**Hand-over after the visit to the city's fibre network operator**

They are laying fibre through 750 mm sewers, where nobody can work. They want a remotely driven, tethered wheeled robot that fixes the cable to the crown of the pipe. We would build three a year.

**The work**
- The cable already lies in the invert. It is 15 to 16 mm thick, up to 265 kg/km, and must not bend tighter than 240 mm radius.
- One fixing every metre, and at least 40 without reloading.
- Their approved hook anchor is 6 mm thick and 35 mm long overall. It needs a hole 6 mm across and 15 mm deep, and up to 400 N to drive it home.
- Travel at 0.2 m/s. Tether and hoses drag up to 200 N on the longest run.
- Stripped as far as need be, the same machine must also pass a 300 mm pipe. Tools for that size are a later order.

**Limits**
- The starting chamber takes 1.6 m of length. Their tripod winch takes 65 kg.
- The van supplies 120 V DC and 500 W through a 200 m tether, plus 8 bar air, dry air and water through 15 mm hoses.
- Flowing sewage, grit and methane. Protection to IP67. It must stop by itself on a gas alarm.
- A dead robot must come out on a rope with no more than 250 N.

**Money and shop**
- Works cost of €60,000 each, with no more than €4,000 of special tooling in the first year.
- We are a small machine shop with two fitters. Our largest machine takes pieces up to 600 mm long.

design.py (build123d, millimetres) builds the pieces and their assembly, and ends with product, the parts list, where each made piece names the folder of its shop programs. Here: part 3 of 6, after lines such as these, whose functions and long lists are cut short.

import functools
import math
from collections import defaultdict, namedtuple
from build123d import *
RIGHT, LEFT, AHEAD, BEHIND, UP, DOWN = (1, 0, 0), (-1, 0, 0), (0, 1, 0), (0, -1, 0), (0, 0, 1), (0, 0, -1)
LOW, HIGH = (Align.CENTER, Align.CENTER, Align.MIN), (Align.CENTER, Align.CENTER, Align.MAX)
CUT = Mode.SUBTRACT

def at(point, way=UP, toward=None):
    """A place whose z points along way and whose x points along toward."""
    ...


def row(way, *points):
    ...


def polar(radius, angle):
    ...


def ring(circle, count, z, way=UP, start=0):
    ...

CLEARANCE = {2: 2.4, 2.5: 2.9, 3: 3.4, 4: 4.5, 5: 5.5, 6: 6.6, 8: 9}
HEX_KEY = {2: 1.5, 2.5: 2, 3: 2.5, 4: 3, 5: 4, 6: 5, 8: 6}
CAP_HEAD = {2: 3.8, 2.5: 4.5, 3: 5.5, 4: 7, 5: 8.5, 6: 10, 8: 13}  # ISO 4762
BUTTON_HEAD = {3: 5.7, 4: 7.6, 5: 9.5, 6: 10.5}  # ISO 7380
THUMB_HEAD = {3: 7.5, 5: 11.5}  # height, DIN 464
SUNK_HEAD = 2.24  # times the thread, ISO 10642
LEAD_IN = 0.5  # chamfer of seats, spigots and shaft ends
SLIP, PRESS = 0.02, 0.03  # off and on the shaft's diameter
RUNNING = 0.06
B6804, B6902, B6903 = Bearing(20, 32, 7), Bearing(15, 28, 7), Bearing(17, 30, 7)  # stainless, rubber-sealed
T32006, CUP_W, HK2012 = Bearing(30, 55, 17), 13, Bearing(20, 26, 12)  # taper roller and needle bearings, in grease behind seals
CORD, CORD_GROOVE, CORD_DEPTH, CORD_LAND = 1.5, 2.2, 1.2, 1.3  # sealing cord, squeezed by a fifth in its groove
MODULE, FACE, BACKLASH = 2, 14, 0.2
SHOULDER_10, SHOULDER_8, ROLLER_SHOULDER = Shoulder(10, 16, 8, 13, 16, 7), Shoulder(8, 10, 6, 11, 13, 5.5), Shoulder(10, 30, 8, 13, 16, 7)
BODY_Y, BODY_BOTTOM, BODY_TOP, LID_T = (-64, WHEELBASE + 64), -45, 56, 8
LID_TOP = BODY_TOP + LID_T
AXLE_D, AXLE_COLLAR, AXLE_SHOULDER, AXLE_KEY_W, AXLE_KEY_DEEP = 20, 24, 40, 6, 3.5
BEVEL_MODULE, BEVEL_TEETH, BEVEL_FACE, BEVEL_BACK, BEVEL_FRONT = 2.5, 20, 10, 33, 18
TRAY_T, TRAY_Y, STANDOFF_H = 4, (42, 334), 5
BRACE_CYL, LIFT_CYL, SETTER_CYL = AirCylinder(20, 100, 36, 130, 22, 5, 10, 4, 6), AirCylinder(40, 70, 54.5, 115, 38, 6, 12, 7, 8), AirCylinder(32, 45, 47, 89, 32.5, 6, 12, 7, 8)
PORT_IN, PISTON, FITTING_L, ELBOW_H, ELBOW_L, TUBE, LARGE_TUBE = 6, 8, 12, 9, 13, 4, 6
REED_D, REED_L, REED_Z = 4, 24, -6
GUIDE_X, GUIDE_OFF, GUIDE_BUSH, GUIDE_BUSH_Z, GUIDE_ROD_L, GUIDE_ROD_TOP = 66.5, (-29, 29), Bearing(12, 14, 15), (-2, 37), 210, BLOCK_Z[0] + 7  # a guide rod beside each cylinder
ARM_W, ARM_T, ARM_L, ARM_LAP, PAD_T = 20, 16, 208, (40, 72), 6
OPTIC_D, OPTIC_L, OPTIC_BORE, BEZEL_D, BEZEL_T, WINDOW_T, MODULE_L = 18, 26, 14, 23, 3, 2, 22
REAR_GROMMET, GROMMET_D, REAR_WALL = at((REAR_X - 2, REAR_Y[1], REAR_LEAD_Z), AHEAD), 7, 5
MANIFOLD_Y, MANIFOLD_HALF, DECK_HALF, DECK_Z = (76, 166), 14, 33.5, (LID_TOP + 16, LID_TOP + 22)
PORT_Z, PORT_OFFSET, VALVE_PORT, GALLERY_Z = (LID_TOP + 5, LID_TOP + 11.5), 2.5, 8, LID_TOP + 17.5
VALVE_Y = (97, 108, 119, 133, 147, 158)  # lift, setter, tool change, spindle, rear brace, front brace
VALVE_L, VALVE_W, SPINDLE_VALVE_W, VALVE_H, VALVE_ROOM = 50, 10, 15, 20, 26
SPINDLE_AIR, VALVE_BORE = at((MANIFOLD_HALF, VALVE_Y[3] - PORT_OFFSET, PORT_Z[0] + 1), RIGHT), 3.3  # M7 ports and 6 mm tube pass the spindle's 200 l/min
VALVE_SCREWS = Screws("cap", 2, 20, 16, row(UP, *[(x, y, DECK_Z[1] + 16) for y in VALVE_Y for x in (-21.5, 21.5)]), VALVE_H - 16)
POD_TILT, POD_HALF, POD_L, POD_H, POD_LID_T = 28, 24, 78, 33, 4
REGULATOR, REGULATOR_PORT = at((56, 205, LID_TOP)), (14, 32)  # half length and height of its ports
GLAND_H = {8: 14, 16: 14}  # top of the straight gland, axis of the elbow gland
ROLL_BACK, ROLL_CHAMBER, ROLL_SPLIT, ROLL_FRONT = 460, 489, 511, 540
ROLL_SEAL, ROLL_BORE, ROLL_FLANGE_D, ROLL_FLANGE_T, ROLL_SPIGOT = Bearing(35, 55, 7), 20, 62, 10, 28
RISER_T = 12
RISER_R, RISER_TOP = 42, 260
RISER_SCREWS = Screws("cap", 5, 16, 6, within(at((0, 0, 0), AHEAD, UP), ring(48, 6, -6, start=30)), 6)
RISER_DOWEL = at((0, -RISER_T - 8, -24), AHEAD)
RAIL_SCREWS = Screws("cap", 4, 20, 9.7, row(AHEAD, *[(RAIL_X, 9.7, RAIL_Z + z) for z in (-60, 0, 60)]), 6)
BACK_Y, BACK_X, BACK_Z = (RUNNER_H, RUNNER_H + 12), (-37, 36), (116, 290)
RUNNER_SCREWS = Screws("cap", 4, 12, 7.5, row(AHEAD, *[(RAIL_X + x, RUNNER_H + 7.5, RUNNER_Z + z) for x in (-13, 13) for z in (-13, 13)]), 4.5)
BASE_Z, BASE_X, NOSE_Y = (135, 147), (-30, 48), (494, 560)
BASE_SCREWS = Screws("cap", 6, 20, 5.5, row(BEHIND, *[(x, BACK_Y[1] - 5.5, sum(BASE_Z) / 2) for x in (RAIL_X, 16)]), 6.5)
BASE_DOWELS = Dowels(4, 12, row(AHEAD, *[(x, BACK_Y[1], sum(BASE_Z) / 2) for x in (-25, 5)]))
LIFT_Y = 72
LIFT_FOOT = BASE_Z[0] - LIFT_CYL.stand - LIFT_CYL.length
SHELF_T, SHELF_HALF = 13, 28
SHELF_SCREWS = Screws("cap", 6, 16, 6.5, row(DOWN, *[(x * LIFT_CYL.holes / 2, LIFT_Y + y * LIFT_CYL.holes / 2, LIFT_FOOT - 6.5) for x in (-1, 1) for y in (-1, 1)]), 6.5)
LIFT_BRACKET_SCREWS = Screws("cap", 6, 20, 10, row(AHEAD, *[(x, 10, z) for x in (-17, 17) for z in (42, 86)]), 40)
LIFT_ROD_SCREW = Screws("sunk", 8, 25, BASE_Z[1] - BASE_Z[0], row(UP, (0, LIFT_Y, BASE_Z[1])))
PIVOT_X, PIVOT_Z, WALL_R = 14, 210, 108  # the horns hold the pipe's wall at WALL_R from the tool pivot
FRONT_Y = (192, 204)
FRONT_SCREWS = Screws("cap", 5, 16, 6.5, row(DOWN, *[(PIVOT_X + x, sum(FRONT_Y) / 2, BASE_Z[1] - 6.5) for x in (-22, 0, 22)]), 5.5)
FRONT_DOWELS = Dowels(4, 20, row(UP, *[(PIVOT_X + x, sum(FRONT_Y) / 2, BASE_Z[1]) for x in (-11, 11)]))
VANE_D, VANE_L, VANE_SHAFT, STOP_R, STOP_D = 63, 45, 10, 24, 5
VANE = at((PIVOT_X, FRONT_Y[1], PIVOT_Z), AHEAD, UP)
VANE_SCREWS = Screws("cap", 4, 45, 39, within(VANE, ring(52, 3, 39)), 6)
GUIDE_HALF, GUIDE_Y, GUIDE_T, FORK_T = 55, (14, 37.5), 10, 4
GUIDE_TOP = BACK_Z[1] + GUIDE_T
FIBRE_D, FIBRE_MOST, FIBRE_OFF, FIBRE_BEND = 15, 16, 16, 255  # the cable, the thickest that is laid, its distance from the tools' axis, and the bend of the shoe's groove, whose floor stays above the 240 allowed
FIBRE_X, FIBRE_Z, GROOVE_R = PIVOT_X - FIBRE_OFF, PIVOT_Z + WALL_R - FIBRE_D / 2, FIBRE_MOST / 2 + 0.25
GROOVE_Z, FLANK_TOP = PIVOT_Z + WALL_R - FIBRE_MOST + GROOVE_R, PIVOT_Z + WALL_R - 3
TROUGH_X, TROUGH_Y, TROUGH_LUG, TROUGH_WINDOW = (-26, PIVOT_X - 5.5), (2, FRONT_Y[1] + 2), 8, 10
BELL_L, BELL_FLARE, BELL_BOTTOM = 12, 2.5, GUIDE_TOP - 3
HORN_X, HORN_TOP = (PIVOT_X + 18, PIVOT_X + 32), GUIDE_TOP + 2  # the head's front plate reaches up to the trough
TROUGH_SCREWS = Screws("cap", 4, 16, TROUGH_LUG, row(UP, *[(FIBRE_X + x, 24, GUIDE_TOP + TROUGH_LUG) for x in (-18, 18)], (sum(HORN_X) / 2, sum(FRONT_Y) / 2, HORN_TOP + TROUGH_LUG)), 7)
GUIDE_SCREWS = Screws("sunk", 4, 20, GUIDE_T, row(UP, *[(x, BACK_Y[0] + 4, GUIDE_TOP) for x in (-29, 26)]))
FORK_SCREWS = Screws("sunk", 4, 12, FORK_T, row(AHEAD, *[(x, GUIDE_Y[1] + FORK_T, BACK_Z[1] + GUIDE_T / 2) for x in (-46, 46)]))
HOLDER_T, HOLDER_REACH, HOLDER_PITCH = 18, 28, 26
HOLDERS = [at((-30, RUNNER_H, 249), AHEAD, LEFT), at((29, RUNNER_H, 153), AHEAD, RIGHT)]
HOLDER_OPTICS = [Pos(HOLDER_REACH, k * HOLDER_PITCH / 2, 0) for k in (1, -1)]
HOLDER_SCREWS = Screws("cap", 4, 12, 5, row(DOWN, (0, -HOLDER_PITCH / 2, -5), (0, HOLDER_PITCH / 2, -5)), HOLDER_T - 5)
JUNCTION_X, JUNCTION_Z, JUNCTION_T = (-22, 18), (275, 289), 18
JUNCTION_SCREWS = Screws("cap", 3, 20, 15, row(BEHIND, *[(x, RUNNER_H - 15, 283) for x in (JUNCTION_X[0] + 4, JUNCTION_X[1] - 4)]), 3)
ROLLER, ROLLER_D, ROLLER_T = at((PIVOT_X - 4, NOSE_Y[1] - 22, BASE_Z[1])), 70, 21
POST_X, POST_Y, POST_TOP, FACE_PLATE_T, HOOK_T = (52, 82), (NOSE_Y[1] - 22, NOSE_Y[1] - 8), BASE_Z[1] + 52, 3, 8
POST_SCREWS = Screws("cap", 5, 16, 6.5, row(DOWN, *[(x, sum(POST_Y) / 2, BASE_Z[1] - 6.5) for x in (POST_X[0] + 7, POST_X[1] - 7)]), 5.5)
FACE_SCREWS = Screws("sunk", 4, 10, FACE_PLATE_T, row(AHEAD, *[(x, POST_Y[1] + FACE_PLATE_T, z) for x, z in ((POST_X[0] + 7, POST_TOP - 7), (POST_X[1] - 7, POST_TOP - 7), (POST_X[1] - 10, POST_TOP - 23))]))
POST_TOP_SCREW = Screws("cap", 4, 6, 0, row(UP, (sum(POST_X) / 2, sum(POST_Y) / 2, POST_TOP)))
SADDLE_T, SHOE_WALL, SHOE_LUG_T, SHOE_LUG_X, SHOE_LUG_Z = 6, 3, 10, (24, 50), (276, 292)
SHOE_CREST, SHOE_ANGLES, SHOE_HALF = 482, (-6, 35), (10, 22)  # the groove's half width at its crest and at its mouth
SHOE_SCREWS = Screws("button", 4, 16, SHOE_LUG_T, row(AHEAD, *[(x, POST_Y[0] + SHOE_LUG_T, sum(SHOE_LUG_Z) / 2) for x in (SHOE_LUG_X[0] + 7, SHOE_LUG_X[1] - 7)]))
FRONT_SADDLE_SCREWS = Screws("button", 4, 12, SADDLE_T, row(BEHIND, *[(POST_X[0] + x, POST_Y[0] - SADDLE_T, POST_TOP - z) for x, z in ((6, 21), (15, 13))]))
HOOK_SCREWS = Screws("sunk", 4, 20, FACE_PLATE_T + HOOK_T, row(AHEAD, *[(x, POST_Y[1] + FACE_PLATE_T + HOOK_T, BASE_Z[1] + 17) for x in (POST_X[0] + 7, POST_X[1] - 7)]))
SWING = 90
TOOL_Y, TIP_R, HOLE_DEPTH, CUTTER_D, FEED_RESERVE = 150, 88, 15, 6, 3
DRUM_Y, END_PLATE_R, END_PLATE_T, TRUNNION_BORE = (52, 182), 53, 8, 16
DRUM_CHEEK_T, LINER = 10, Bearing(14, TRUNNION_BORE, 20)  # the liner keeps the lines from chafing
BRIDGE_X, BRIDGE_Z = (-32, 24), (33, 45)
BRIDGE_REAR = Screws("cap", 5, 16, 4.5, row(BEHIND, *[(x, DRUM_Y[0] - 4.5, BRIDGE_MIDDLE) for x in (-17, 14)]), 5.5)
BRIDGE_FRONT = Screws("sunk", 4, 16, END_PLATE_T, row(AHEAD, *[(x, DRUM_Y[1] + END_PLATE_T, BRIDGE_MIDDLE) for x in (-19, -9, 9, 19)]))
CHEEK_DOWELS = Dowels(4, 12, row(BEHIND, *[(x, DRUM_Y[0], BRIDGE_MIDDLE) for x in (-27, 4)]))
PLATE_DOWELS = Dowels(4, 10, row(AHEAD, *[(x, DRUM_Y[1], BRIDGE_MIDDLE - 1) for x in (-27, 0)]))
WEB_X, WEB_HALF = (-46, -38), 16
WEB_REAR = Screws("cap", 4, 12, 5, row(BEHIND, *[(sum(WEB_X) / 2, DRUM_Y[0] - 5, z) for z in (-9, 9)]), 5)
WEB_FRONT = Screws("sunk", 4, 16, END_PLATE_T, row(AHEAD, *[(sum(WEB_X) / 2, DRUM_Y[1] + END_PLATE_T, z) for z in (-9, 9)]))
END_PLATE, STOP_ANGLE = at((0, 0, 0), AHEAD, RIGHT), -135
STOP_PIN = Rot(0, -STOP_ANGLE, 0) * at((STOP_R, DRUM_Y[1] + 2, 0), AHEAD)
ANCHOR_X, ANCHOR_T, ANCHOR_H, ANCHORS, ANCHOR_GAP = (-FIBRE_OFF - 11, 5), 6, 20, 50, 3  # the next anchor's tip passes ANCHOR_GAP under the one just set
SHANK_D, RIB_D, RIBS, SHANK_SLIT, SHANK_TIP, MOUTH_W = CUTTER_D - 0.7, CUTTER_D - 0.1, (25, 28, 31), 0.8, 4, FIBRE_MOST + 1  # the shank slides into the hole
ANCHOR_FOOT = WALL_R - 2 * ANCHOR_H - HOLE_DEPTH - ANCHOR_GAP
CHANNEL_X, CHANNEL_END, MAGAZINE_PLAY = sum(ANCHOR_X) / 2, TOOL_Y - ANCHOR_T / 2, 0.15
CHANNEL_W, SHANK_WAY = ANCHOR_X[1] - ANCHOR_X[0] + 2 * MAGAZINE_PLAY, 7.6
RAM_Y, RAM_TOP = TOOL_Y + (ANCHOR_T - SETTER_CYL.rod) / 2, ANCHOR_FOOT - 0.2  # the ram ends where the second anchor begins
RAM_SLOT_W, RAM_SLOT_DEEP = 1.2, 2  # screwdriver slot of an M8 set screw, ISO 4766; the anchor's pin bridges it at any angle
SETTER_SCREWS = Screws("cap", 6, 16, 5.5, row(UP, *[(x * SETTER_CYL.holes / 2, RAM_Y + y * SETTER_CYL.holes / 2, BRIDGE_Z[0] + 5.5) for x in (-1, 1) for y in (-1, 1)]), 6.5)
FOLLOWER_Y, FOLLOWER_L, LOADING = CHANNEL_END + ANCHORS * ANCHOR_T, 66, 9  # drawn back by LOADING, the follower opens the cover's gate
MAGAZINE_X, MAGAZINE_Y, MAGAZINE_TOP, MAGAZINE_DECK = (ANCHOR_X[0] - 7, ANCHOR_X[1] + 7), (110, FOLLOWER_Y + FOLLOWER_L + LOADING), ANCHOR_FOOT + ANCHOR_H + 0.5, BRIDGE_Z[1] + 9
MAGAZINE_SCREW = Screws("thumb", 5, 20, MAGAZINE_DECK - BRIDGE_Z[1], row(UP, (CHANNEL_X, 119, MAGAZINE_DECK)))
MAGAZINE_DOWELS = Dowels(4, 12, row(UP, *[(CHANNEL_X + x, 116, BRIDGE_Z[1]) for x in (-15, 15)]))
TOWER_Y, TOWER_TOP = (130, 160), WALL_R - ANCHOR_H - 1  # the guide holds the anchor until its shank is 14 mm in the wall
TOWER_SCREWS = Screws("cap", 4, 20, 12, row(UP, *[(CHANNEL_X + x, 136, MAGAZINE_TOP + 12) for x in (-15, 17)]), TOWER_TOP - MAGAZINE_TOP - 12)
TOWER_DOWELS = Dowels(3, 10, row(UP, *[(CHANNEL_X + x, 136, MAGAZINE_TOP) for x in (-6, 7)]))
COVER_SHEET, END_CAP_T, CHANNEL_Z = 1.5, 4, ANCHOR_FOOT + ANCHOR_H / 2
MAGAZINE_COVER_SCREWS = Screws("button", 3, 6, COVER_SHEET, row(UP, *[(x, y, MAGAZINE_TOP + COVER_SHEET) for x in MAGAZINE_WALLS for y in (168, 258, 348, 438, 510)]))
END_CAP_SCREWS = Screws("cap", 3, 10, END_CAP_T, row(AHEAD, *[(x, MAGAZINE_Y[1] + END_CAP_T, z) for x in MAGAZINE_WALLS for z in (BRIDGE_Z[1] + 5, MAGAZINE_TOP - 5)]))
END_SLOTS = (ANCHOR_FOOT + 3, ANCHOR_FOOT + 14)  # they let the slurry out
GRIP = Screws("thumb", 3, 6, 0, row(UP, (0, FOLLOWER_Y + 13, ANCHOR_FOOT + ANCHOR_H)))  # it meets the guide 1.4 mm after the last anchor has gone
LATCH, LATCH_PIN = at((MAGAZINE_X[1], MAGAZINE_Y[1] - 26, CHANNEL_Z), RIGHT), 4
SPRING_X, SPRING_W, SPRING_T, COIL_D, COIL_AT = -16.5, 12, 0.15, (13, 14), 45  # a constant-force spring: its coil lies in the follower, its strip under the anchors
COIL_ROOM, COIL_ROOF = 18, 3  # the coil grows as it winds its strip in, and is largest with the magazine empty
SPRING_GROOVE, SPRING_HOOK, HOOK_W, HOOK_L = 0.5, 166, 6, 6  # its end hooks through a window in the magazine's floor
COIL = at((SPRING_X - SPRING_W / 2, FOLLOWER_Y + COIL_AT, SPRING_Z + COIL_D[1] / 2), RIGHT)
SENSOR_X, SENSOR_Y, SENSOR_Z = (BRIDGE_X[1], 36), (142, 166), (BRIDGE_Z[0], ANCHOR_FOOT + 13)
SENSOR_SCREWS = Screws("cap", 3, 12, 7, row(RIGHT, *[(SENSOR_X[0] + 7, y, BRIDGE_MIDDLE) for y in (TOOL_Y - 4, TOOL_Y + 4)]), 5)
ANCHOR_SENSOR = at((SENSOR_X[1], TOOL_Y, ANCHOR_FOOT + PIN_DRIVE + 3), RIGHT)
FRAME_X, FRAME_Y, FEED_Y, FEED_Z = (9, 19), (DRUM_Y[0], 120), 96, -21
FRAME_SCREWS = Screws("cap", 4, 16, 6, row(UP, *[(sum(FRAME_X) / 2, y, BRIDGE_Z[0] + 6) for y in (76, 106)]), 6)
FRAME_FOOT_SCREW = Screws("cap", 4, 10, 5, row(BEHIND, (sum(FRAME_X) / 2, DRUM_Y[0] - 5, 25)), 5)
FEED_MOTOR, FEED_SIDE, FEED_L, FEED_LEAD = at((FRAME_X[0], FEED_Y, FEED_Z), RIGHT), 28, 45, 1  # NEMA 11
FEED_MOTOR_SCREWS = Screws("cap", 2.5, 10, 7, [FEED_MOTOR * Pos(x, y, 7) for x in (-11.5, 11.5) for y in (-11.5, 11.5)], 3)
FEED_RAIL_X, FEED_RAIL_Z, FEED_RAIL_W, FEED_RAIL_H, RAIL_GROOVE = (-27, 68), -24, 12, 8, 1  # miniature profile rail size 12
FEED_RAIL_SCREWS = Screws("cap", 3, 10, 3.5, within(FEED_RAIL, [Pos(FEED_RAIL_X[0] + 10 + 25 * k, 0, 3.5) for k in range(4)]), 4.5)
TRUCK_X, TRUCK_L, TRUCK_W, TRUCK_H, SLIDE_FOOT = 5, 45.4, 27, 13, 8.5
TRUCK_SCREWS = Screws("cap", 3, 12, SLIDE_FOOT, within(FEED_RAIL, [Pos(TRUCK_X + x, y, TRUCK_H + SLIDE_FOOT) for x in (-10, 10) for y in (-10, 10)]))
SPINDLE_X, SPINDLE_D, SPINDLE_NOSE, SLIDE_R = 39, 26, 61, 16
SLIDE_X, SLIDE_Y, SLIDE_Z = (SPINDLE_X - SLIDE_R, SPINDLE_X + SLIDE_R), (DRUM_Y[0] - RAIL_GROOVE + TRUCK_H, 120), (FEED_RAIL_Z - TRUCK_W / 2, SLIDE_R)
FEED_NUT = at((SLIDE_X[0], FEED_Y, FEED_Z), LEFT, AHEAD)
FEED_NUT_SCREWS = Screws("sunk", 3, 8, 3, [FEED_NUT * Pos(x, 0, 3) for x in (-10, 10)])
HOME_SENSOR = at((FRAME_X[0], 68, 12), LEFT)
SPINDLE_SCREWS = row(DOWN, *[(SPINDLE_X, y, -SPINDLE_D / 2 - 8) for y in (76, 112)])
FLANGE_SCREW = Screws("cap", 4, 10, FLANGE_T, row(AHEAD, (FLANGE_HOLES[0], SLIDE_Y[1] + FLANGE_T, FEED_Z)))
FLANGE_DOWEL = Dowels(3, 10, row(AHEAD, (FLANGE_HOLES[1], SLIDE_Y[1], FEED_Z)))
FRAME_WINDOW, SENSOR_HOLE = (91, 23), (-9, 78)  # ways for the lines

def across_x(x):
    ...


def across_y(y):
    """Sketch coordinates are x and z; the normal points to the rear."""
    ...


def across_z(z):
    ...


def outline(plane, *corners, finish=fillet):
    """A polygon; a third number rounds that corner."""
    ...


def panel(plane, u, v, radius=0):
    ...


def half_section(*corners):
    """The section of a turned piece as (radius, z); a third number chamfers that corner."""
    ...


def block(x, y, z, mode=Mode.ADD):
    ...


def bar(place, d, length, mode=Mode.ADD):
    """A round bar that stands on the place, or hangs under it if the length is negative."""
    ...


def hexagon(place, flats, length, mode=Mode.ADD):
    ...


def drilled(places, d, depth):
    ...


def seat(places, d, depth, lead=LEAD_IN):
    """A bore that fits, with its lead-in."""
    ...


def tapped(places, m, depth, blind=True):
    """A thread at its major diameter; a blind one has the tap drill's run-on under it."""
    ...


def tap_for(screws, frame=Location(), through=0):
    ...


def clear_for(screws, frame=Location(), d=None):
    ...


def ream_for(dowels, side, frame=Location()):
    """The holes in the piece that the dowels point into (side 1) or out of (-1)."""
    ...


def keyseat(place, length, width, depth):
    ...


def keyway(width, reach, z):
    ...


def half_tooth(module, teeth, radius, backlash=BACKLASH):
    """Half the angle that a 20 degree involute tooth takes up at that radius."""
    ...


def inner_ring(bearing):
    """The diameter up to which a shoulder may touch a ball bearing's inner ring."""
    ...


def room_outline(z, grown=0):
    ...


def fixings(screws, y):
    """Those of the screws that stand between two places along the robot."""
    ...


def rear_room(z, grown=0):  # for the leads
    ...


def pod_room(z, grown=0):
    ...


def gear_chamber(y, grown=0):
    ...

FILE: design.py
# ---------------------------------------------------------------- head


def make_riser():
    with BuildPart() as riser:
        with BuildSketch(across_y(0)):
            Circle(RISER_R)
        extrude(amount=RISER_T)
        extrude(outline(across_y(0), (-RISER_R, 0), (RISER_R, 0), (33, 114, 6), (33, 126, 4), (28, 136, 6.5), (32, 146, 4), (33, 187, 6), (-2, RISER_TOP, 3), (-30, RISER_TOP, 3)), amount=RISER_T)
        seat([at((0, -RISER_T, 0), BEHIND)], ROLL_SPIGOT, 4.5)
        seat([at((0, 0, 0), AHEAD)], ROLL_BORE + 2, RISER_T, 2)
        clear_for(RISER_SCREWS)
        seat([RISER_DOWEL * Pos(0, 0, 8) * Rot(180, 0, 0)], 6, RISER_T, 0.3)
        tap_for(RAIL_SCREWS, through=RISER_T)
        tap_for(LIFT_BRACKET_SCREWS, through=RISER_T)
        drilled(row(AHEAD, *[(-RISER_R + 4.5 + 12 * z / RISER_TOP, 0, z) for z in range(110, RISER_TOP - 10, 15)]), 2.5, RISER_T)  # for cable ties
    return riser.part


def make_lift_bracket():
    foot, neck, far = LIFT_FOOT - SHELF_T, (26, LIFT_Y - LIFT_CYL.side / 2 - 7), LIFT_Y + LIFT_CYL.side / 2 + 1
    with BuildPart() as bracket:
        extrude(outline(across_x(-SHELF_HALF), (0, 16), (neck[0], 16, 6.5), (neck[0], foot, 4), (far, foot, 2), (far, LIFT_FOOT), (neck[1], LIFT_FOOT, 6.5), (neck[1], 28, 4), (18, 34, 9), (18, 98, 4), (0, 98)), amount=2 * SHELF_HALF)
        clear_for(SHELF_SCREWS)
        clear_for(LIFT_BRACKET_SCREWS)
    return bracket.part


def make_head_back():
    with BuildPart() as back:
        extrude(panel(across_y(BACK_Y[1]), BACK_X, BACK_Z, 2), amount=BACK_Y[1] - BACK_Y[0])
        extrude(panel(across_y(BACK_Y[1]), (-22, 17), (236, JUNCTION_Z[0]), 4.2), amount=BACK_Y[1] - BACK_Y[0], mode=CUT)
        seat([at((PIVOT_X, BACK_Y[1], PIVOT_Z), AHEAD)], B6804.outside, B6804.width)
        drilled([at((PIVOT_X, BACK_Y[1], PIVOT_Z), AHEAD)], 28, BACK_Y[1] - BACK_Y[0])
        clear_for(RUNNER_SCREWS)
        clear_for(BASE_SCREWS)
        ream_for(BASE_DOWELS, -1)
        tap_for(GUIDE_SCREWS)
        tap_for(JUNCTION_SCREWS)
        for holder in HOLDERS:
            tap_for(HOLDER_SCREWS, holder, through=BACK_Y[1] - BACK_Y[0])
    return back.part


def make_head_base():
    left, right = BASE_X
    with BuildPart() as base:
        extrude(outline(across_z(BASE_Z[0]), (left, BACK_Y[1]), (BACK_X[1], BACK_Y[1]), (BACK_X[1], 150, 9), (right, 180, 9), (right, NOSE_Y[0], 9), (POST_X[1], POST_Y[0] - 8, 4), (POST_X[1], NOSE_Y[1], 3), (-14, NOSE_Y[1], 8), (-14, FRONT_Y[1] + 30, 20), (left + 8, FRONT_Y[1], 20), (left, 150, 9)), amount=BASE_Z[1] - BASE_Z[0])
        for window in ((216, 349), (361, NOSE_Y[0])):  # they let cuttings and lines through
            extrude(panel(across_z(BASE_Z[0]), (-1, 35), window, 9), amount=BASE_Z[1] - BASE_Z[0], mode=CUT)
        for screws in (LIFT_ROD_SCREW, FRONT_SCREWS, POST_SCREWS):
            clear_for(screws)
        tap_for(BASE_SCREWS)
        ream_for(BASE_DOWELS, 1)
        seat([place * Pos(0, 0, BASE_Z[0] - BASE_Z[1]) * Rot(180, 0, 0) for place in FRONT_DOWELS.places], FRONT_DOWELS.d, BASE_Z[1] - BASE_Z[0], 0.3)  # driven in from below
        tapped([ROLLER], ROLLER_SHOULDER.m, BASE_Z[1] - BASE_Z[0], blind=False)
    return base.part


def make_head_front():
    with BuildPart() as front:
        extrude(outline(across_y(FRONT_Y[1]), (PIVOT_X - 32, BASE_Z[1]), (HORN_X[1], BASE_Z[1]), (HORN_X[1], HORN_TOP, 1), (HORN_X[0], HORN_TOP, 1), (HORN_X[0], PIVOT_Z + 32, 6.5),
                        (PIVOT_X - 32, PIVOT_Z + 32, 31.9)), amount=FRONT_Y[1] - FRONT_Y[0])
        seat([at((PIVOT_X, FRONT_Y[0], PIVOT_Z), BEHIND)], B6804.outside, B6804.width)
        drilled([VANE], 25, FRONT_Y[1] - FRONT_Y[0])
        with BuildSketch(across_y(FRONT_Y[0])):  # the ends of the slot are the two hard stops
            with BuildLine(mode=Mode.PRIVATE) as path:
                CenterArc((PIVOT_X, PIVOT_Z), STOP_R, STOP_ANGLE + 0.1, SWING - 0.2)  # less the pin's play
            SlotArc(path.wire(), STOP_D + 0.1)
        extrude(amount=-4.5, mode=CUT)
        tap_for(VANE_SCREWS)
        tap_for(FRONT_SCREWS)
        tap_for(fixings(TROUGH_SCREWS, FRONT_Y))
        ream_for(FRONT_DOWELS, 1)
    return front.part


def make_guide_bar():
    low = BACK_Z[1]
    with BuildPart() as guide:
        extrude(outline(across_y(GUIDE_Y[0]), (-GUIDE_HALF, low), (GUIDE_HALF - 8, low, 4.2), (GUIDE_HALF - 8, low - 16), (GUIDE_HALF, low - 16), (GUIDE_HALF, GUIDE_TOP, 1), (-GUIDE_HALF, GUIDE_TOP, 1)), amount=GUIDE_Y[0] - GUIDE_Y[1])
        clear_for(GUIDE_SCREWS)
        tap_for(FORK_SCREWS)
        tap_for(fixings(TROUGH_SCREWS, GUIDE_Y), through=GUIDE_T)
    return guide.part


def make_guide_fork():
    """Two horns that bear on the pipe's wall; the cable trough lies between them."""
    top, low = PIVOT_Z + WALL_R - 2, BACK_Z[1]
    half = [(GUIDE_HALF, low, 1), (GUIDE_HALF, top - 6, 6), (GUIDE_HALF - 12, top + 0.5, 8), (30, top, 0.8), (30, top - 2.5), (41, top - 7, 3), (41, GUIDE_TOP, 3)]
    with BuildPart() as fork:
        extrude(outline(across_y(GUIDE_Y[1]), *half, *[(-x, *rest) for x, *rest in half[::-1]]), amount=-FORK_T)
        clear_for(FORK_SCREWS)
    return fork.part


def half_groove():
    """One side of the trough's groove seen from above, with a bell mouth at each end."""
    (rear, front), flank, lip = TROUGH_Y, FIBRE_X + GROOVE_R, FIBRE_X + GROOVE_R + BELL_FLARE
    with BuildSketch(across_z(GROOVE_Z)) as groove:
        with BuildLine():
            Polyline((lip, rear), (FIBRE_X, rear), (FIBRE_X, front), (lip, front))
            TangentArc((flank, front - BELL_L), (lip, front), tangent=(0, 1))
            Line((flank, front - BELL_L), (flank, rear + BELL_L))
            TangentArc((flank, rear + BELL_L), (lip, rear), tangent=(0, -1))
        make_face()
    return groove.sketch


def make_cable_trough():
    """Holds the cable in line on both sides of the tools and screens it from the drill; it is open on top, so the fixed cable lifts out."""
    (left, right), (rear, front), collar, lug = TROUGH_X, TROUGH_Y, FIBRE_X + GROOVE_R + BELL_FLARE + 2, 2 * FIBRE_X - TROUGH_X[0]
    back, shelf, ledge = [(left, FLANK_TOP, 4)], GUIDE_TOP + TROUGH_LUG, HORN_TOP + TROUGH_LUG
    with BuildPart() as trough:
        extrude(outline(across_y(rear), (left, GUIDE_TOP), (right - 6.5, GUIDE_TOP), (right, GUIDE_TOP + 6), (right, FLANK_TOP), *back), amount=rear - front)  # its bevel clears the drill
        extrude(outline(across_y(rear), (left, GUIDE_TOP), (lug, GUIDE_TOP), (lug, shelf, 1), (collar, shelf, 1), (collar, FLANK_TOP, 1), *back), amount=rear - GUIDE_Y[1])
        block((left, lug), (rear, GUIDE_Y[0]), (BELL_BOTTOM, GUIDE_TOP))
        extrude(outline(across_y(FRONT_Y[0] - 4), (left, BELL_BOTTOM, 2), (HORN_X[0], BELL_BOTTOM, 1), (HORN_X[0], HORN_TOP), (HORN_X[1], HORN_TOP), (HORN_X[1], ledge, 2), (collar, ledge, 1), (collar, FLANK_TOP, 1), *back),
                amount=FRONT_Y[0] - 4 - front)
        half = half_groove()
        revolve(half, Axis((FIBRE_X, 0, GROOVE_Z), AHEAD), 180, mode=CUT)
        for side in (half, half.mirror(across_x(FIBRE_X))):
            extrude(side, amount=FIBRE_D, dir=UP, mode=CUT)
        block((PIVOT_X + ANCHOR_X[0] - 1.5, right), (TOOL_Y - TROUGH_WINDOW / 2, TOOL_Y + TROUGH_WINDOW / 2), (GUIDE_TOP, FLANK_TOP), CUT)  # the anchor rises through this window
        clear_for(TROUGH_SCREWS)
    return trough.part


def make_optic_holder():
    half = HOLDER_PITCH / 2
    with BuildPart() as holder:
        extrude(outline(Plane.XY, (-6, -half - 6, 3), (HOLDER_REACH + 12, -half - 14, 11), (HOLDER_REACH + 12, half + 14, 11), (-6, half + 6, 3)), amount=-HOLDER_T)
        seat(HOLDER_OPTICS, OPTIC_D, HOLDER_T)
        clear_for(HOLDER_SCREWS)
    return holder.part


def make_guide_post():
    with BuildPart() as post:
        extrude(outline(across_y(POST_Y[1]), (POST_X[0], BASE_Z[1]), (POST_X[1], BASE_Z[1]), (POST_X[1], POST_TOP, 1), (POST_X[0], POST_TOP, 5)), amount=POST_Y[1] - POST_Y[0])
        for screws in (POST_SCREWS, FACE_SCREWS, HOOK_SCREWS, FRONT_SADDLE_SCREWS, POST_TOP_SCREW):
            tap_for(screws)
    return post.part


def make_post_plate():
    with BuildPart() as plate:
        extrude(outline(across_y(POST_Y[1]), (POST_X[0], BASE_Z[1] + 1, 1), (POST_X[1], BASE_Z[1] + 1, 1), (POST_X[1], POST_TOP, 1), (POST_X[0], POST_TOP, 5)), amount=-FACE_PLATE_T)
        clear_for(FACE_SCREWS)
        drilled(HOOK_SCREWS.places, CLEARANCE[HOOK_SCREWS.m], HOOK_SCREWS.grip)
    return plate.part


def make_guide_hook():
    """With the roller it fends the slack cable off the nose; the cable is laid into shoe and trough by hand at the manhole."""
    (left, right), foot = POST_X, BASE_Z[1]
    with BuildPart() as hook:
        extrude(outline(across_y(POST_Y[1] + FACE_PLATE_T), (left, foot + 10, 4), (right + 16, foot + 10, 10), (right + 28, foot + 51, 40), (right - 1, foot + 97, 1), (right - 4, foot + 95, 1), (right + 19, foot + 50, 26), (right + 12, foot + 24, 8), (left, foot + 24, 4)), amount=-HOOK_T)
        clear_for(HOOK_SCREWS)
    return hook.part


def make_front_saddle():  # carries the cable shoe ahead of the turning magazine
    (left, right), foot, (inner, outer), (low, high) = POST_X, POST_TOP - 29, SHOE_LUG_X, SHOE_LUG_Z
    with BuildPart() as saddle:
        extrude(outline(across_y(POST_Y[0]), (left, foot, 3), (right, foot, 3), (right, POST_TOP, 12), (outer + 2, high, 5), (inner, high, 5), (inner, low, 8), (left, POST_TOP, 12)), amount=SADDLE_T)
        clear_for(FRONT_SADDLE_SCREWS)
        tap_for(SHOE_SCREWS, through=SADDLE_T)
    return saddle.part


def on_shoe(angle):
    """A place on the middle of the shoe's groove: z points along the cable, y away from the groove's floor."""
    up, along = polar(1, angle)
    return at((FIBRE_X, SHOE_CREST + FIBRE_BEND * along, GROOVE_Z + FIBRE_BEND * (up - 1)), (0, up, -along), LEFT)


def shoe_sections(wall, top, beyond=0):
    (first, last), (narrow, wide), floor = SHOE_ANGLES, SHOE_HALF, -GROOVE_R - wall
    angles = [first - beyond + (last - first + 2 * beyond) * k / 4 for k in range(5)]
    halves = [narrow + wall + (wide - narrow) * (angle / last) ** 2 for angle in angles]
    return [outline(Plane(on_shoe(angle)), (-half, top), (-half, floor, -floor), (half, floor, -floor), (half, top)) for angle, half in zip(angles, halves)]


def make_cable_shoe():
    """Takes the weight of the cable that comes up from the invert, over a wide bend; it is open on top and flares toward its mouth."""
    (inner, outer), (low, high) = SHOE_LUG_X, SHOE_LUG_Z
    with BuildPart() as shoe:
        loft(shoe_sections(SHOE_WALL, FLANK_TOP - GROOVE_Z))
        extrude(outline(across_y(POST_Y[0]), (FIBRE_X - 5, high + 4), (FIBRE_X - 5, high - 7, 4), (inner, low, 8), (outer, low, 3), (outer, high, 3), (inner, high, 8), (FIBRE_X + 12, high + 9)), amount=-SHOE_LUG_T)
        loft(shoe_sections(0, FIBRE_D, 1), mode=CUT)
        clear_for(SHOE_SCREWS)
    return shoe.part


def make_guide_roller():
    length = ROLLER_SHOULDER.length - 0.2
    with BuildPart() as roller:
        revolve(outline(Plane.XZ, (ROLLER_SHOULDER.d / 2 + 0.05, 0.1), (10, 0.1), (10, 6), (ROLLER_D / 2, 6, 5), (ROLLER_D / 2, 6 + ROLLER_T, 5), (10, 6 + ROLLER_T), (10, length + 0.1), (ROLLER_SHOULDER.d / 2 + 0.05, length + 0.1)), Axis.Z)
    return roller.part


# ---------------------------------------------------------------- tool drum


def make_drum_cheek():
    with BuildPart() as cheek:
        extrude(outline(across_y(DRUM_Y[0]), (WEB_X[0] - 2, -WEB_HALF, 2), (-30, -35, 6), (FEED_RAIL_X[1], -35, 3), (FEED_RAIL_X[1], -13, 3.2), (86, -13, 2), (86, 16, 2), (76, 16, 3.2), (76, 28, 2),
                        (BRIDGE_X[1], 28, 3.2), (BRIDGE_X[1], BRIDGE_Z[1], 2), (BRIDGE_X[0], BRIDGE_Z[1], 2), (WEB_X[0] - 2, WEB_HALF, 4)), amount=DRUM_CHEEK_T)
        seat([at((0, DRUM_Y[0] - DRUM_CHEEK_T, 0), BEHIND)], B6804.bore, DRUM_CHEEK_T)
        block((WEB_X[0] - 2, FEED_RAIL_X[1]), (DRUM_Y[0] - RAIL_GROOVE, DRUM_Y[0]), [FEED_RAIL_Z + k * (FEED_RAIL_W + RUNNING) / 2 for k in (-1, 1)], CUT)  # lines the rail up
        tap_for(FEED_RAIL_SCREWS, through=DRUM_CHEEK_T - RAIL_GROOVE)
        ream_for(CHEEK_DOWELS, 1)
        for screws in (BRIDGE_REAR, WEB_REAR, FRAME_FOOT_SCREW):
            clear_for(screws)
    return cheek.part


def make_trunnion():  # hollow for the drum's lines
    r, tight, collar = B6804.bore / 2, (B6804.bore + PRESS) / 2, DRUM_Y[0] - DRUM_CHEEK_T
    with BuildPart() as trunnion:
        revolve(half_section((TRUNNION_BORE / 2, BACK_Y[0] + 3, LEAD_IN), (r, BACK_Y[0] + 3, LEAD_IN), (r, BACK_Y[1]), (11.75, BACK_Y[1]), (11.75, collar), (tight, collar), (tight, DRUM_Y[0], LEAD_IN), (TRUNNION_BORE / 2, DRUM_Y[0], LEAD_IN)), Axis.Z)
    return trunnion.part


def make_end_plate():
    """The round plate with the front trunnion; the magazine passes over its flat."""
    rear, front, r = DRUM_Y[1], DRUM_Y[1] + END_PLATE_T, B6804.bore / 2
    frame = END_PLATE.inverse()
    with BuildPart() as plate:
        revolve(half_section((VANE_SHAFT / 2, rear, 0.3), (END_PLATE_R, rear, LEAD_IN), (END_PLATE_R, front, 1), (11.75, front), (11.75, FRONT_Y[0]), (r, FRONT_Y[0]), (r, FRONT_Y[0] + B6804.width, LEAD_IN), (VANE_SHAFT / 2, FRONT_Y[0] + B6804.width, LEAD_IN)), Axis.Z)
        block((-END_PLATE_R, END_PLATE_R), (-BRIDGE_Z[1], -END_PLATE_R), (rear, front), CUT)
        keyway(3, VANE_SHAFT / 2 + 1.4, (rear, FRONT_Y[1]))
        clear_for(BRIDGE_FRONT, frame)
        clear_for(WEB_FRONT, frame)
        ream_for(PLATE_DOWELS, 1, frame)
        seat([frame * STOP_PIN * Pos(0, 0, END_PLATE_T - 2)], STOP_D, END_PLATE_T, 0.3)
    return plate.part


def make_bridge():
    t = BRIDGE_Z[1] - BRIDGE_Z[0]
    with BuildPart() as bridge:
        block(BRIDGE_X, DRUM_Y, BRIDGE_Z)
        drilled([Pos(0, RAM_Y, BRIDGE_Z[1])], SETTER_CYL.rod + 1, t)
        drilled([Pos(*SENSOR_HOLE, BRIDGE_Z[1])], 6, t)
        clear_for(SETTER_SCREWS)
        clear_for(FRAME_SCREWS)
        for screws in (BRIDGE_REAR, BRIDGE_FRONT, SENSOR_SCREWS):
            tap_for(screws)
        tap_for(MAGAZINE_SCREW, through=t)
        for dowels in (CHEEK_DOWELS, PLATE_DOWELS, MAGAZINE_DOWELS):
            ream_for(dowels, -1)
    return bridge.part


def make_drum_web():
    with BuildPart() as web:
        block(WEB_X, DRUM_Y, (-WEB_HALF, WEB_HALF))
        tap_for(WEB_REAR)
        tap_for(WEB_FRONT)
    return web.part

def make_ram():  # its side holds the next anchor back while it is out
    foot, r, m = BRIDGE_Z[0] + SETTER_CYL.stand, (SETTER_CYL.rod - RUNNING) / 2, SETTER_CYL.rod_m / 2
    with BuildPart() as ram:
        revolve(half_section((0, foot - 11), (m, foot - 11, 0.9), (m, foot - 2.5), (m - 1, foot - 2.5), (m - 1, foot), (r, foot), (r, RAM_TOP, LEAD_IN), (0, RAM_TOP)), Axis.Z)
        block((-r, r), (-RAM_SLOT_W / 2, RAM_SLOT_W / 2), (RAM_TOP - RAM_SLOT_DEEP, RAM_TOP), CUT)
    return ram.part


def make_magazine():  # a cassette that slides on a round and a diamond locating pin, under a thumb screw
    height = MAGAZINE_TOP - BRIDGE_Z[1]
    with BuildPart() as magazine:
        block(MAGAZINE_X, MAGAZINE_Y, (BRIDGE_Z[1], MAGAZINE_TOP))
        block(MAGAZINE_X, (MAGAZINE_Y[0], TOWER_Y[0]), (MAGAZINE_DECK, MAGAZINE_TOP), CUT)
        extrude(panel(across_z(ANCHOR_FOOT), (CHANNEL_X - CHANNEL_W / 2, CHANNEL_X + CHANNEL_W / 2), (CHANNEL_END, MAGAZINE_Y[1] + ANCHOR_T), ANCHOR_T / 2 + 0.1), amount=height, mode=CUT)
        drilled([Pos(0, RAM_Y, MAGAZINE_TOP)], SETTER_CYL.rod + 0.5, height)
        lane, window = (SPRING_X - SPRING_W / 2 - 0.4, SPRING_X + SPRING_W / 2 + 0.4), SPRING_HOOK - HOOK_L - 4
        extrude(panel(across_z(ANCHOR_FOOT), lane, (window, MAGAZINE_Y[1] - 4), 3.2), amount=-SPRING_GROOVE, mode=CUT)
        extrude(panel(across_z(BRIDGE_Z[1]), lane, (window, SPRING_HOOK + HOOK_L + 4), 3.2), amount=SPRING_GROOVE, mode=CUT)
        extrude(panel(across_z(BRIDGE_Z[1]), lane, (window, SPRING_HOOK), 3.2), amount=ANCHOR_FOOT - BRIDGE_Z[1], mode=CUT)
        clear_for(MAGAZINE_SCREW)
        ream_for(MAGAZINE_DOWELS, 1)
        ream_for(TOWER_DOWELS, -1)
        for screws in (TOWER_SCREWS, MAGAZINE_COVER_SCREWS, END_CAP_SCREWS):
            tap_for(screws)
        tapped([LATCH], 8, MAGAZINE_X[1] - ANCHOR_X[1], blind=False)
        drilled([ANCHOR_SENSOR * Pos(0, 0, MAGAZINE_X[1] - SENSOR_X[1])], 3.5, MAGAZINE_X[1] - SHANK_D / 2)  # the sensor looks through it
    return magazine.part


def make_anchor_guide():  # carries the magazine's mouth up to the wall
    height, (left, right) = TOWER_TOP - MAGAZINE_TOP, MAGAZINE_X
    with BuildPart() as guide:
        extrude(outline(across_y(TOWER_Y[0]), (left, MAGAZINE_TOP), (right, MAGAZINE_TOP), (right, TOWER_TOP), (left, TOWER_TOP, 5)), amount=TOWER_Y[0] - TOWER_Y[1])
        keyseat(at((CHANNEL_X, TOOL_Y, TOWER_TOP)), CHANNEL_W, ANCHOR_T + 2 * MAGAZINE_PLAY, height)
        drilled([Pos(0, RAM_Y, TOWER_TOP)], SETTER_CYL.rod + 0.5, height)
        block((-SHANK_WAY / 2, SHANK_WAY / 2), (TOOL_Y, TOWER_Y[1]), (MAGAZINE_TOP, TOWER_TOP), CUT)
        clear_for(TOWER_SCREWS)
        ream_for(TOWER_DOWELS, 1)
    return guide.part


def make_magazine_cover():
    """The shanks and the follower's grip run in the slot; anchors are dropped in through the gate."""
    (left, right), rear, slot, end = MAGAZINE_X, TOWER_Y[1] + 0.5, SHANK_WAY / 2, GRIP.places[0].position.Y + LOADING + 5
    with BuildPart() as cover:
        extrude(outline(across_z(MAGAZINE_TOP), (left, rear, 1), (-slot, rear), (-slot, end, 3), (slot, end, 3), (slot, rear), (right, rear, 1), (right, MAGAZINE_Y[1], 1), (left, MAGAZINE_Y[1], 1)), amount=COVER_SHEET)
        extrude(panel(across_z(MAGAZINE_TOP), (ANCHOR_X[0] - 0.5, ANCHOR_X[1] + 0.5), (FOLLOWER_Y + 1, FOLLOWER_Y + LOADING - 1), 2), amount=COVER_SHEET, mode=CUT)
        clear_for(MAGAZINE_COVER_SCREWS)
    return cover.part


def make_magazine_end():
    with BuildPart() as end:
        extrude(panel(across_y(MAGAZINE_Y[1]), MAGAZINE_X, (BRIDGE_Z[1], MAGAZINE_TOP), 2), amount=-END_CAP_T)
        for z in END_SLOTS:
            keyseat(at((CHANNEL_X, MAGAZINE_Y[1] + END_CAP_T, z), AHEAD), 24, END_CAP_T, END_CAP_T)
        clear_for(END_CAP_SCREWS)
    return end.part


def make_follower():
    top, cavity, room = ANCHOR_FOOT + ANCHOR_H, SPRING_X + SPRING_W / 2 + 0.5, COIL_ROOM / 2
    coil_y, coil_z = COIL.position.Y - COIL_D[1] / 2 + room, top - COIL_ROOF - room  # the coil bears on the cavity's rear side
    with BuildPart() as follower:
        extrude(panel(across_z(ANCHOR_FOOT), ANCHOR_X, (FOLLOWER_Y, FOLLOWER_Y + FOLLOWER_L), 2), amount=ANCHOR_H)
        drilled([Pos(0, FOLLOWER_Y - 4, top)], SETTER_CYL.rod, ANCHOR_H)  # clears the ram when the magazine is empty
        drilled([at((ANCHOR_X[0], coil_y, coil_z), LEFT)], COIL_ROOM, cavity - ANCHOR_X[0])
        block((ANCHOR_X[0], cavity), (coil_y - room, coil_y + room), (ANCHOR_FOOT, coil_z), CUT)  # the strip leaves here
        drilled([Pos(ANCHOR_X[1] - MAGAZINE_X[1], 0.5 - LOADING, 0) * LATCH], LATCH_PIN + 0.5, 5)  # the latch holds it back for loading
        tap_for(GRIP)
    return follower.part


def make_drill_frame():
    t, bottom, step = FRAME_X[1] - FRAME_X[0], FEED_Z - FEED_SIDE / 2 - 2, (FEED_Y - FEED_SIDE / 2 - 2, FEED_RAIL_Z + TRUCK_W / 2 + 1)
    with BuildPart() as frame:
        extrude(outline(across_x(FRAME_X[0]), (FRAME_Y[0], BRIDGE_Z[0]), (FRAME_Y[0], step[1]), (*step, 3.2), (step[0], bottom), (FRAME_Y[1], bottom), (FRAME_Y[1], BRIDGE_Z[0])), amount=t)
        drilled([FEED_MOTOR * Pos(0, 0, t)], 22.1, t)
        drilled([at((FRAME_X[1], *FRAME_WINDOW), RIGHT)], 16, t)
        tapped([HOME_SENSOR], 5, t, blind=False)
        clear_for(FEED_MOTOR_SCREWS)
        tap_for(FRAME_SCREWS)
        tap_for(FRAME_FOOT_SCREW)
    return frame.part


def make_drill_slide():
    (left, right), (bottom, top), heel = SLIDE_X, SLIDE_Z, TRUCK_X - 13
    with BuildPart() as slide:
        extrude(outline(across_y(SLIDE_Y[0]), (left, bottom), (right, bottom, 2), (right, top, SLIDE_R), (left, top)), amount=SLIDE_Y[0] - SLIDE_Y[1])
        extrude(outline(across_y(SLIDE_Y[0]), (heel, bottom, 2), (left + 1, bottom), (left + 1, 0), (left, 0), (left, bottom + TRUCK_W, 5.2), (heel, bottom + TRUCK_W, 2)), amount=-SLIDE_FOOT)  # its foot on the rail's carriage
        seat([at((SPINDLE_X, SLIDE_Y[1], 0), AHEAD)], SPINDLE_D, SLIDE_Y[1] - SLIDE_Y[0])
        drilled([FEED_NUT], 10.2, right - left)
        clear_for(TRUCK_SCREWS)
        tap_for(FEED_NUT_SCREWS)
        tap_for(FLANGE_SCREW)
        ream_for(FLANGE_DOWEL, -1)
        tapped(SPINDLE_SCREWS, 5, 10, blind=False)
        drilled([place * Rot(180, 0, 0) for place in SPINDLE_SCREWS], CLEARANCE[5], top - bottom - SPINDLE_D)
    return slide.part


def make_sensor_block():
    with BuildPart() as holder:
        block(SENSOR_X, SENSOR_Y, SENSOR_Z)
        tapped([ANCHOR_SENSOR], 5, SENSOR_X[1] - SENSOR_X[0], blind=False)
        clear_for(SENSOR_SCREWS)
    return holder.part


# ---------------------------------------------------------------- standard parts


def turned(*corners):
    with BuildPart() as piece:
        revolve(half_section(*corners), Axis.Z)
    return piece.part


def tube(bore, outside, length, lead=0):
    return turned((bore / 2, 0), (outside / 2, 0, lead), (outside / 2, length, lead), (bore / 2, length))


@functools.cache
def make_screw(head, m, length):
    """ISO 4762, ISO 10642, ISO 7380 or ISO 4026."""
    r, tip = m / 2, [(0, -length), (m / 2, -length, 0.1 * m)]
    crown = {"cap": m, "sunk": 0, "button": 0.55 * m, "set": 0}[head]
    with BuildPart() as screw:
        if head == "cap":
            revolve(half_section(*tip, (r, 0), (CAP_HEAD[m] / 2, 0), (CAP_HEAD[m] / 2, crown, 0.1 * m), (0, crown)), Axis.Z)
        elif head == "sunk":
            revolve(half_section(*tip, (r, r - SUNK_HEAD * r), (SUNK_HEAD * r, 0), (0, 0)), Axis.Z)
        elif head == "button":
            rim = BUTTON_HEAD[m] / 2
            with BuildSketch(Plane.XZ):
                with BuildLine():
                    Polyline((0.4 * m, crown), (0, crown), (0, -length), (0.8 * r, -length), (r, 0.2 * r - length), (r, 0), (rim, 0), (rim, 0.15 * crown))
                    RadiusArc((rim, 0.15 * crown), (0.4 * m, crown), -m)
                make_face()
            revolve(axis=Axis.Z)
        else:
            revolve(half_section(*tip, (r, 0), (0, 0)), Axis.Z)
        hexagon(Pos(0, 0, crown), HEX_KEY[m] if head == "cap" else r if head == "set" else 0.625 * m, -0.4 * m, CUT)
    return screw.part


def make_thumb_screw(m, length):
    collar, head, high = m, 2 * m, THUMB_HEAD[m]
    return turned((0, -length), (m / 2, -length, 0.1 * m), (m / 2, 0), (collar, 0), (collar, 2 * high / 3), (head, 2 * high / 3, 0.3), (head, high, 0.3), (0, high))


def make_shoulder_screw(size):
    with BuildPart() as screw:
        revolve(half_section((0, -size.thread), (size.m / 2, -size.thread, 0.7), (size.m / 2, 0), (size.d / 2 - 0.01, 0), (size.d / 2 - 0.01, size.length), (size.head / 2, size.length), (size.head / 2, size.length + size.high, 0.6), (0, size.length + size.high)), Axis.Z)
        hexagon(Pos(0, 0, size.length + size.high), size.d / 2, -size.high / 2, CUT)
    return screw.part


def make_inner_ring(bearing):
    return tube(bearing.bore, inner_ring(bearing), bearing.width)


def make_outer_ring(bearing):
    return tube(inner_ring(bearing) + 0.4, bearing.outside, bearing.width, 0.3)


def make_taper_cone():  # with its rollers; the narrow end is at z = 0
    return turned((T32006.bore / 2, 0), (19, 0), (19, 1), (21.98, 1), (21.98 + (CUP_W - 1) * math.tan(math.radians(16)), CUP_W), (24, T32006.width - 1), (20.5, T32006.width - 1), (20.5, T32006.width), (T32006.bore / 2, T32006.width, LEAD_IN))


def make_taper_cup():
    slope = math.tan(math.radians(16))
    return turned((22 - slope, 0), (T32006.outside / 2, 0, LEAD_IN), (T32006.outside / 2, CUP_W, 0.3), (22 + (CUP_W - 1) * slope, CUP_W))


def make_bush(bush):
    return tube(bush.bore + SLIP, bush.outside, bush.width, 0.3)


def make_shaft_seal(seal):
    """The open side faces -z."""
    lip, case, w = seal.bore / 2, seal.outside / 2, seal.width
    return turned((case - 1.2, 0), (case, 0, 0.4), (case, w), (lip, w), (lip + 0.8, w - 1.5), (lip + 0.8, 3), (lip, 2), (lip + 0.8, 1), (lip + 2, 1), (lip + 2, w - 1.5), (case - 1.2, w - 1.5))


def make_o_ring(bore, cord=CORD):
    with BuildPart() as o_ring:
        Torus((bore + cord) / 2, cord / 2)
    return o_ring.part


def cord_along(groove):
    path = groove.face().outer_wire()
    with BuildPart() as cord:
        with BuildSketch(Plane(path @ 0, z_dir=path % 0)):
            Circle(CORD / 2)
        sweep(path=path)
    return cord.part


def make_lid_cord():
    return cord_along(room_outline(BODY_TOP - CORD_DEPTH / 2, CORD_LAND + CORD_GROOVE / 2))


def make_rear_cord():
    return cord_along(rear_room(LID_TOP + CORD_DEPTH / 2, CORD_LAND + CORD_GROOVE / 2))


def make_pod_cord():
    return cord_along(pod_room(POD_H - CORD_DEPTH / 2, CORD_LAND + CORD_GROOVE / 2))


def make_roll_cord():
    return cord_along(gear_chamber(ROLL_SPLIT + CORD_DEPTH / 2, 1.5 + CORD_GROOVE / 2))


def make_key(width, length):
    with BuildPart() as key:
        with BuildSketch():
            SlotOverall(length, width)
        extrude(amount=width)
    return key.part


def make_dowel(d, length, lead=None):
    return turned((0, 0), (d / 2, 0, lead or 0.1 * d), (d / 2, length, lead or 0.1 * d), (0, length))


def make_locating_pin(d, length):
    """Its lower half is pressed in, and its upper half is a sliding fit."""
    r, head, half = (d + PRESS) / 2, (d - SLIP) / 2, length / 2
    return turned((0, 0), (r, 0, 0.1 * d), (r, half), (head, half), (head, length, 0.1 * d), (0, length))


def make_diamond_pin(d, length):
    """Its lower half is pressed in. The upper half bears on two lands only, and so bears 0.04 of error in the holes' distance."""
    r, land, half = (d + PRESS) / 2, d / 4, length / 2
    with BuildPart() as pin:
        add(make_locating_pin(d, length))
        for side in (1, -1):
            extrude(outline(across_z(half), (side * land / 2, r), (side * 0.75 * r, 0), (side * land / 2, -r), (side * d, -r), (side * d, r)), amount=half, mode=CUT)
    return pin.part


def make_e_clip(groove, outside, t):
    with BuildPart() as clip:
        add(tube(groove, outside, t))
        block((0, outside), (-0.43 * groove, 0.43 * groove), (0, t), CUT)
    return clip.part


def make_standoff():
    with BuildPart() as standoff:
        revolve(half_section((0, -6), (1.5, -6, 0.3), (1.5, -0.75), (1.175, -0.75), (1.175, 0), (3.245, 0, 0.44), (3.245, STANDOFF_H, 0.44), (1.5, STANDOFF_H), (1.5, 0.8), (0, 0.8)), Axis.Z)
        hexagon(Pos(0, 0, -6) * Rot(0, 0, 30), 5.5, 6 + STANDOFF_H, Mode.INTERSECT)
    return standoff.part


def make_eye_bolt():
    with BuildPart() as eye:
        revolve(half_section((0, -13), (4, -13, 0.7), (4, 0), (10, 0), (10, 6, 3), (0, 6)), Axis.Z)
        with Locations(at((0, 0, 18.5), AHEAD)):
            Torus(14, 4)
    return eye.part


def make_arm_pad():
    return turned((0, -10), (3, -10, 0.6), (3, 0), (ARM_T / 2, 0), (ARM_T / 2, PAD_T, 2.5), (0, PAD_T))


def make_guide_rod():
    r = (GUIDE_BUSH.bore - SLIP) / 2
    return turned((0, -GUIDE_ROD_L), (r, -GUIDE_ROD_L, 1), (r, 0, LEAD_IN), (3, 0), (3, -14), (0, -14))


# ---------------------------------------------------------------- bought units


def make_gear_motor(motor):  # planetary gear, motor, brake and encoder
    with BuildPart() as case:
        revolve(half_section((0, -motor.gearbox - motor.can - motor.tail), (motor.can_d / 2 - 2, -motor.gearbox - motor.can - motor.tail, 1), (motor.can_d / 2 - 2, -motor.gearbox - motor.can), (motor.can_d / 2, -motor.gearbox - motor.can, 1),
                             (motor.can_d / 2, -motor.gearbox), (motor.d / 2, -motor.gearbox, LEAD_IN), (motor.d / 2, 0, LEAD_IN), (motor.boss / 2, 0), (motor.boss / 2, 3, LEAD_IN), (motor.shaft / 2 + 1.55, 3), (motor.shaft / 2 + 1.55, -12), (0, -12)), Axis.Z)
        drilled(ring(motor.circle, 4, 0, start=45), motor.m, 2 * motor.m)
    return case.part


def make_motor_shaft(motor):
    r, end = motor.shaft / 2, motor.collar + motor.seat - 0.5
    with BuildPart() as shaft:
        revolve(half_section((0, -12), (r + 1.5, -12), (r + 1.5, motor.collar), (r, motor.collar), (r, end, LEAD_IN), (0, end)), Axis.Z)
        block((0, r + 0.4 * motor.key), (-motor.key / 2, motor.key / 2), (motor.collar + 2, end - 2))
    return shaft.part


def make_mitre_gear():  # the cone's apex is the origin
    teeth = BEVEL_TEETH * math.sqrt(2)
    cone = BEVEL_MODULE * teeth / 2
    heel, toe = 1, 1 - BEVEL_FACE / cone
    radii = [cone + k * BEVEL_MODULE for k in (-1.4, -0.8, 0, 0.5, 1)]
    flank = [polar(r, half_tooth(BEVEL_MODULE, teeth, r, 2 * BACKLASH)) for r in radii]
    root = Vector(polar(cone, 45)) + Vector(polar(1.25 * BEVEL_MODULE, 135))
    with BuildPart(mode=Mode.PRIVATE) as tooth:
        for share in (heel, toe):
            plane = Plane((0, 0, share * cone * math.sqrt(2)), x_dir=(1, 0, -1), z_dir=(1, 0, 1))
            add(outline(plane, *[(share * u, share * v) for u, v in flank], *[(share * u, -share * v) for u, v in flank[::-1]]))
        loft(ruled=True)
    with BuildPart() as gear:
        revolve(half_section((AXLE_D / 2, BEVEL_FRONT), (13.5, BEVEL_FRONT), (13.5, toe * root.Y), (toe * root.X, toe * root.Y), (root.X, root.Y), (17, BEVEL_BACK), (AXLE_D / 2, BEVEL_BACK, LEAD_IN)), Axis.Z)
        with PolarLocations(0, BEVEL_TEETH):
            add(tooth.part)
        keyway(AXLE_KEY_W, AXLE_D / 2 + 2.8, (0, BEVEL_BACK))
    return gear.part


def cylinder_ports(size):
    return [at((0, -size.side / 2, z), BEHIND, RIGHT) for z in (PORT_IN, size.length - PORT_IN)]


def cylinder_holes(size):
    return [at((x * size.holes / 2, y * size.holes / 2, z), way) for x in (-1, 1) for y in (-1, 1) for z, way in ((0, DOWN), (size.length, UP))]


def make_cylinder(size, slot, side_holes=()):
    half = size.side / 2
    with BuildPart() as body:
        extrude(panel(Plane.XY, (-half, half), (-half, half), 3), amount=size.length)
        bar(Pos(0, 0, 2 * PORT_IN), size.bore, size.stroke + PISTON, CUT)
        drilled([Pos(0, 0, size.length)], size.rod + RUNNING, size.length - 3 * PORT_IN)
        drilled(cylinder_holes(size), size.m, 2 * size.m)
        drilled([*cylinder_ports(size), *side_holes], 5, 7)
        bar(slot, REED_D, size.length, CUT)
        with Locations(slot):
            Box(2.6, REED_D, size.length, align=(Align.CENTER, Align.MIN, Align.MIN), mode=CUT)
    return body.part


def make_piston_rod(size):
    foot, end = 2 * PORT_IN, size.length + size.stand
    return turned((0, foot), (size.bore / 2 - RUNNING, foot), (size.bore / 2 - RUNNING, foot + PISTON), (size.rod / 2, foot + PISTON), (size.rod / 2, end, 0.3), (size.rod_m / 2, end), (size.rod_m / 2, end - 14), (0, end - 14))


def make_fitting(hose, m=5, stub=4, bore=2.5):
    r = hose / 2 + 2
    return turned((bore / 2, -stub), (m / 2, -stub, 0.4), (m / 2, 0), (r, 0), (r, FITTING_L - 2, 0.4), (r - 1, FITTING_L - 2), (r - 1, FITTING_L - 1), (r, FITTING_L - 1), (r, FITTING_L), (hose / 2, FITTING_L), (hose / 2, 3), (bore / 2, 3))


def make_elbow(reach=ELBOW_L):
    arm = at((0, 0, ELBOW_H), RIGHT)
    with BuildPart() as elbow:
        revolve(half_section((0, -4), (2.5, -4, 0.4), (2.5, 0), (4, 0), (4, ELBOW_H + 4, 1.5), (0, ELBOW_H + 4)), Axis.Z)
        bar(arm, TUBE + 3.5, ELBOW_L)
        bar(arm, TUBE + 1.5, reach)
        bar(arm * Pos(0, 0, 4.5), TUBE, reach, CUT)
        bar(arm, 2.4, ELBOW_L, CUT)
        drilled([Pos(0, 0, ELBOW_H + 1.5)], 2.5, ELBOW_H + 5.5)
    return elbow.part


def make_throttle():
    with BuildPart() as throttle:
        add(make_elbow())
        bar(Pos(0, 0, ELBOW_H + 4), 3, 3)
        bar(Pos(0, 0, ELBOW_H + 7), 6, 3)
    return throttle.part


def make_grommet():
    r, lip = GROMMET_D / 2, 1.2
    return turned((2, lip), (r + lip, lip, 0.4), (r + lip, 0), (r, 0), (r, -REAR_WALL), (r + lip, -REAR_WALL), (r + lip, -REAR_WALL - lip, 0.4), (2, -REAR_WALL - lip))


def make_small_gland():
    with BuildPart() as gland:
        revolve(half_section((0, -6), (4, -6, LEAD_IN), (4, 0), (4.5, 0), (4.5, GLAND_H[8], 1.5), (0, GLAND_H[8])), Axis.Z)
        hexagon(Location(), 11, 3)
        hexagon(Pos(0, 0, 5), 11, 6)
        drilled([Pos(0, 0, GLAND_H[8])], 5, GLAND_H[8] + 6)
    return gland.part


def make_elbow_gland(m, cable):
    high, arm = GLAND_H[m], at((0, 0, GLAND_H[m]), RIGHT)
    with BuildPart() as gland:
        revolve(half_section((0, -7), (m / 2, -7, 0.8), (m / 2, 0), (m / 2 + 3, 0), (m / 2 + 3, high + cable / 2 + 2.6, 2), (0, high + cable / 2 + 2.6)), Axis.Z)
        bar(arm, cable + 4.5, 2 * m)
        hexagon(arm * Pos(0, 0, 1.2 * m), cable + 5, m / 2)
        bar(arm, cable + 0.5, 2 * m, CUT)
        drilled([Pos(0, 0, high + cable / 2 + 0.5)], m - 4, high + cable + 7)
    return gland.part


def make_air_valve(width):
    with BuildPart() as valve:
        Box(VALVE_L, width, VALVE_H, align=LOW)
        clear_for(VALVE_SCREWS._replace(places=VALVE_SCREWS.places[:2]), Pos(0, -VALVE_Y[0], -DECK_Z[1]))
        drilled([at((k * VALVE_PORT, k * PORT_OFFSET if abs(k) == 1 else 0, 0), DOWN) for k in range(-2, 3)], VALVE_BORE, 5)
    return valve.part


def make_silencer():
    return turned((1.25, -3), (2.5, -3, 0.4), (2.5, 0), (4, 0), (4, 3), (3, 8), (0, 8), (0, 5), (1.25, 5))


def make_regulator():
    reach, high = REGULATOR_PORT
    with BuildPart() as regulator:
        revolve(half_section((0, -8), (3, -8, 0.6), (3, 0), (6, 0), (6, 14), (11, 18), (11, 40), (7, 48), (3, 48), (3, 50), (7, 50, 0.8), (7, 57, 1.5), (0, 57)), Axis.Z)
        bar(at((0, -reach, high), AHEAD), 9, 2 * reach)
        drilled(row(AHEAD, (0, reach, high)) + row(BEHIND, (0, -reach, high)), TUBE, 9)
    return regulator.part
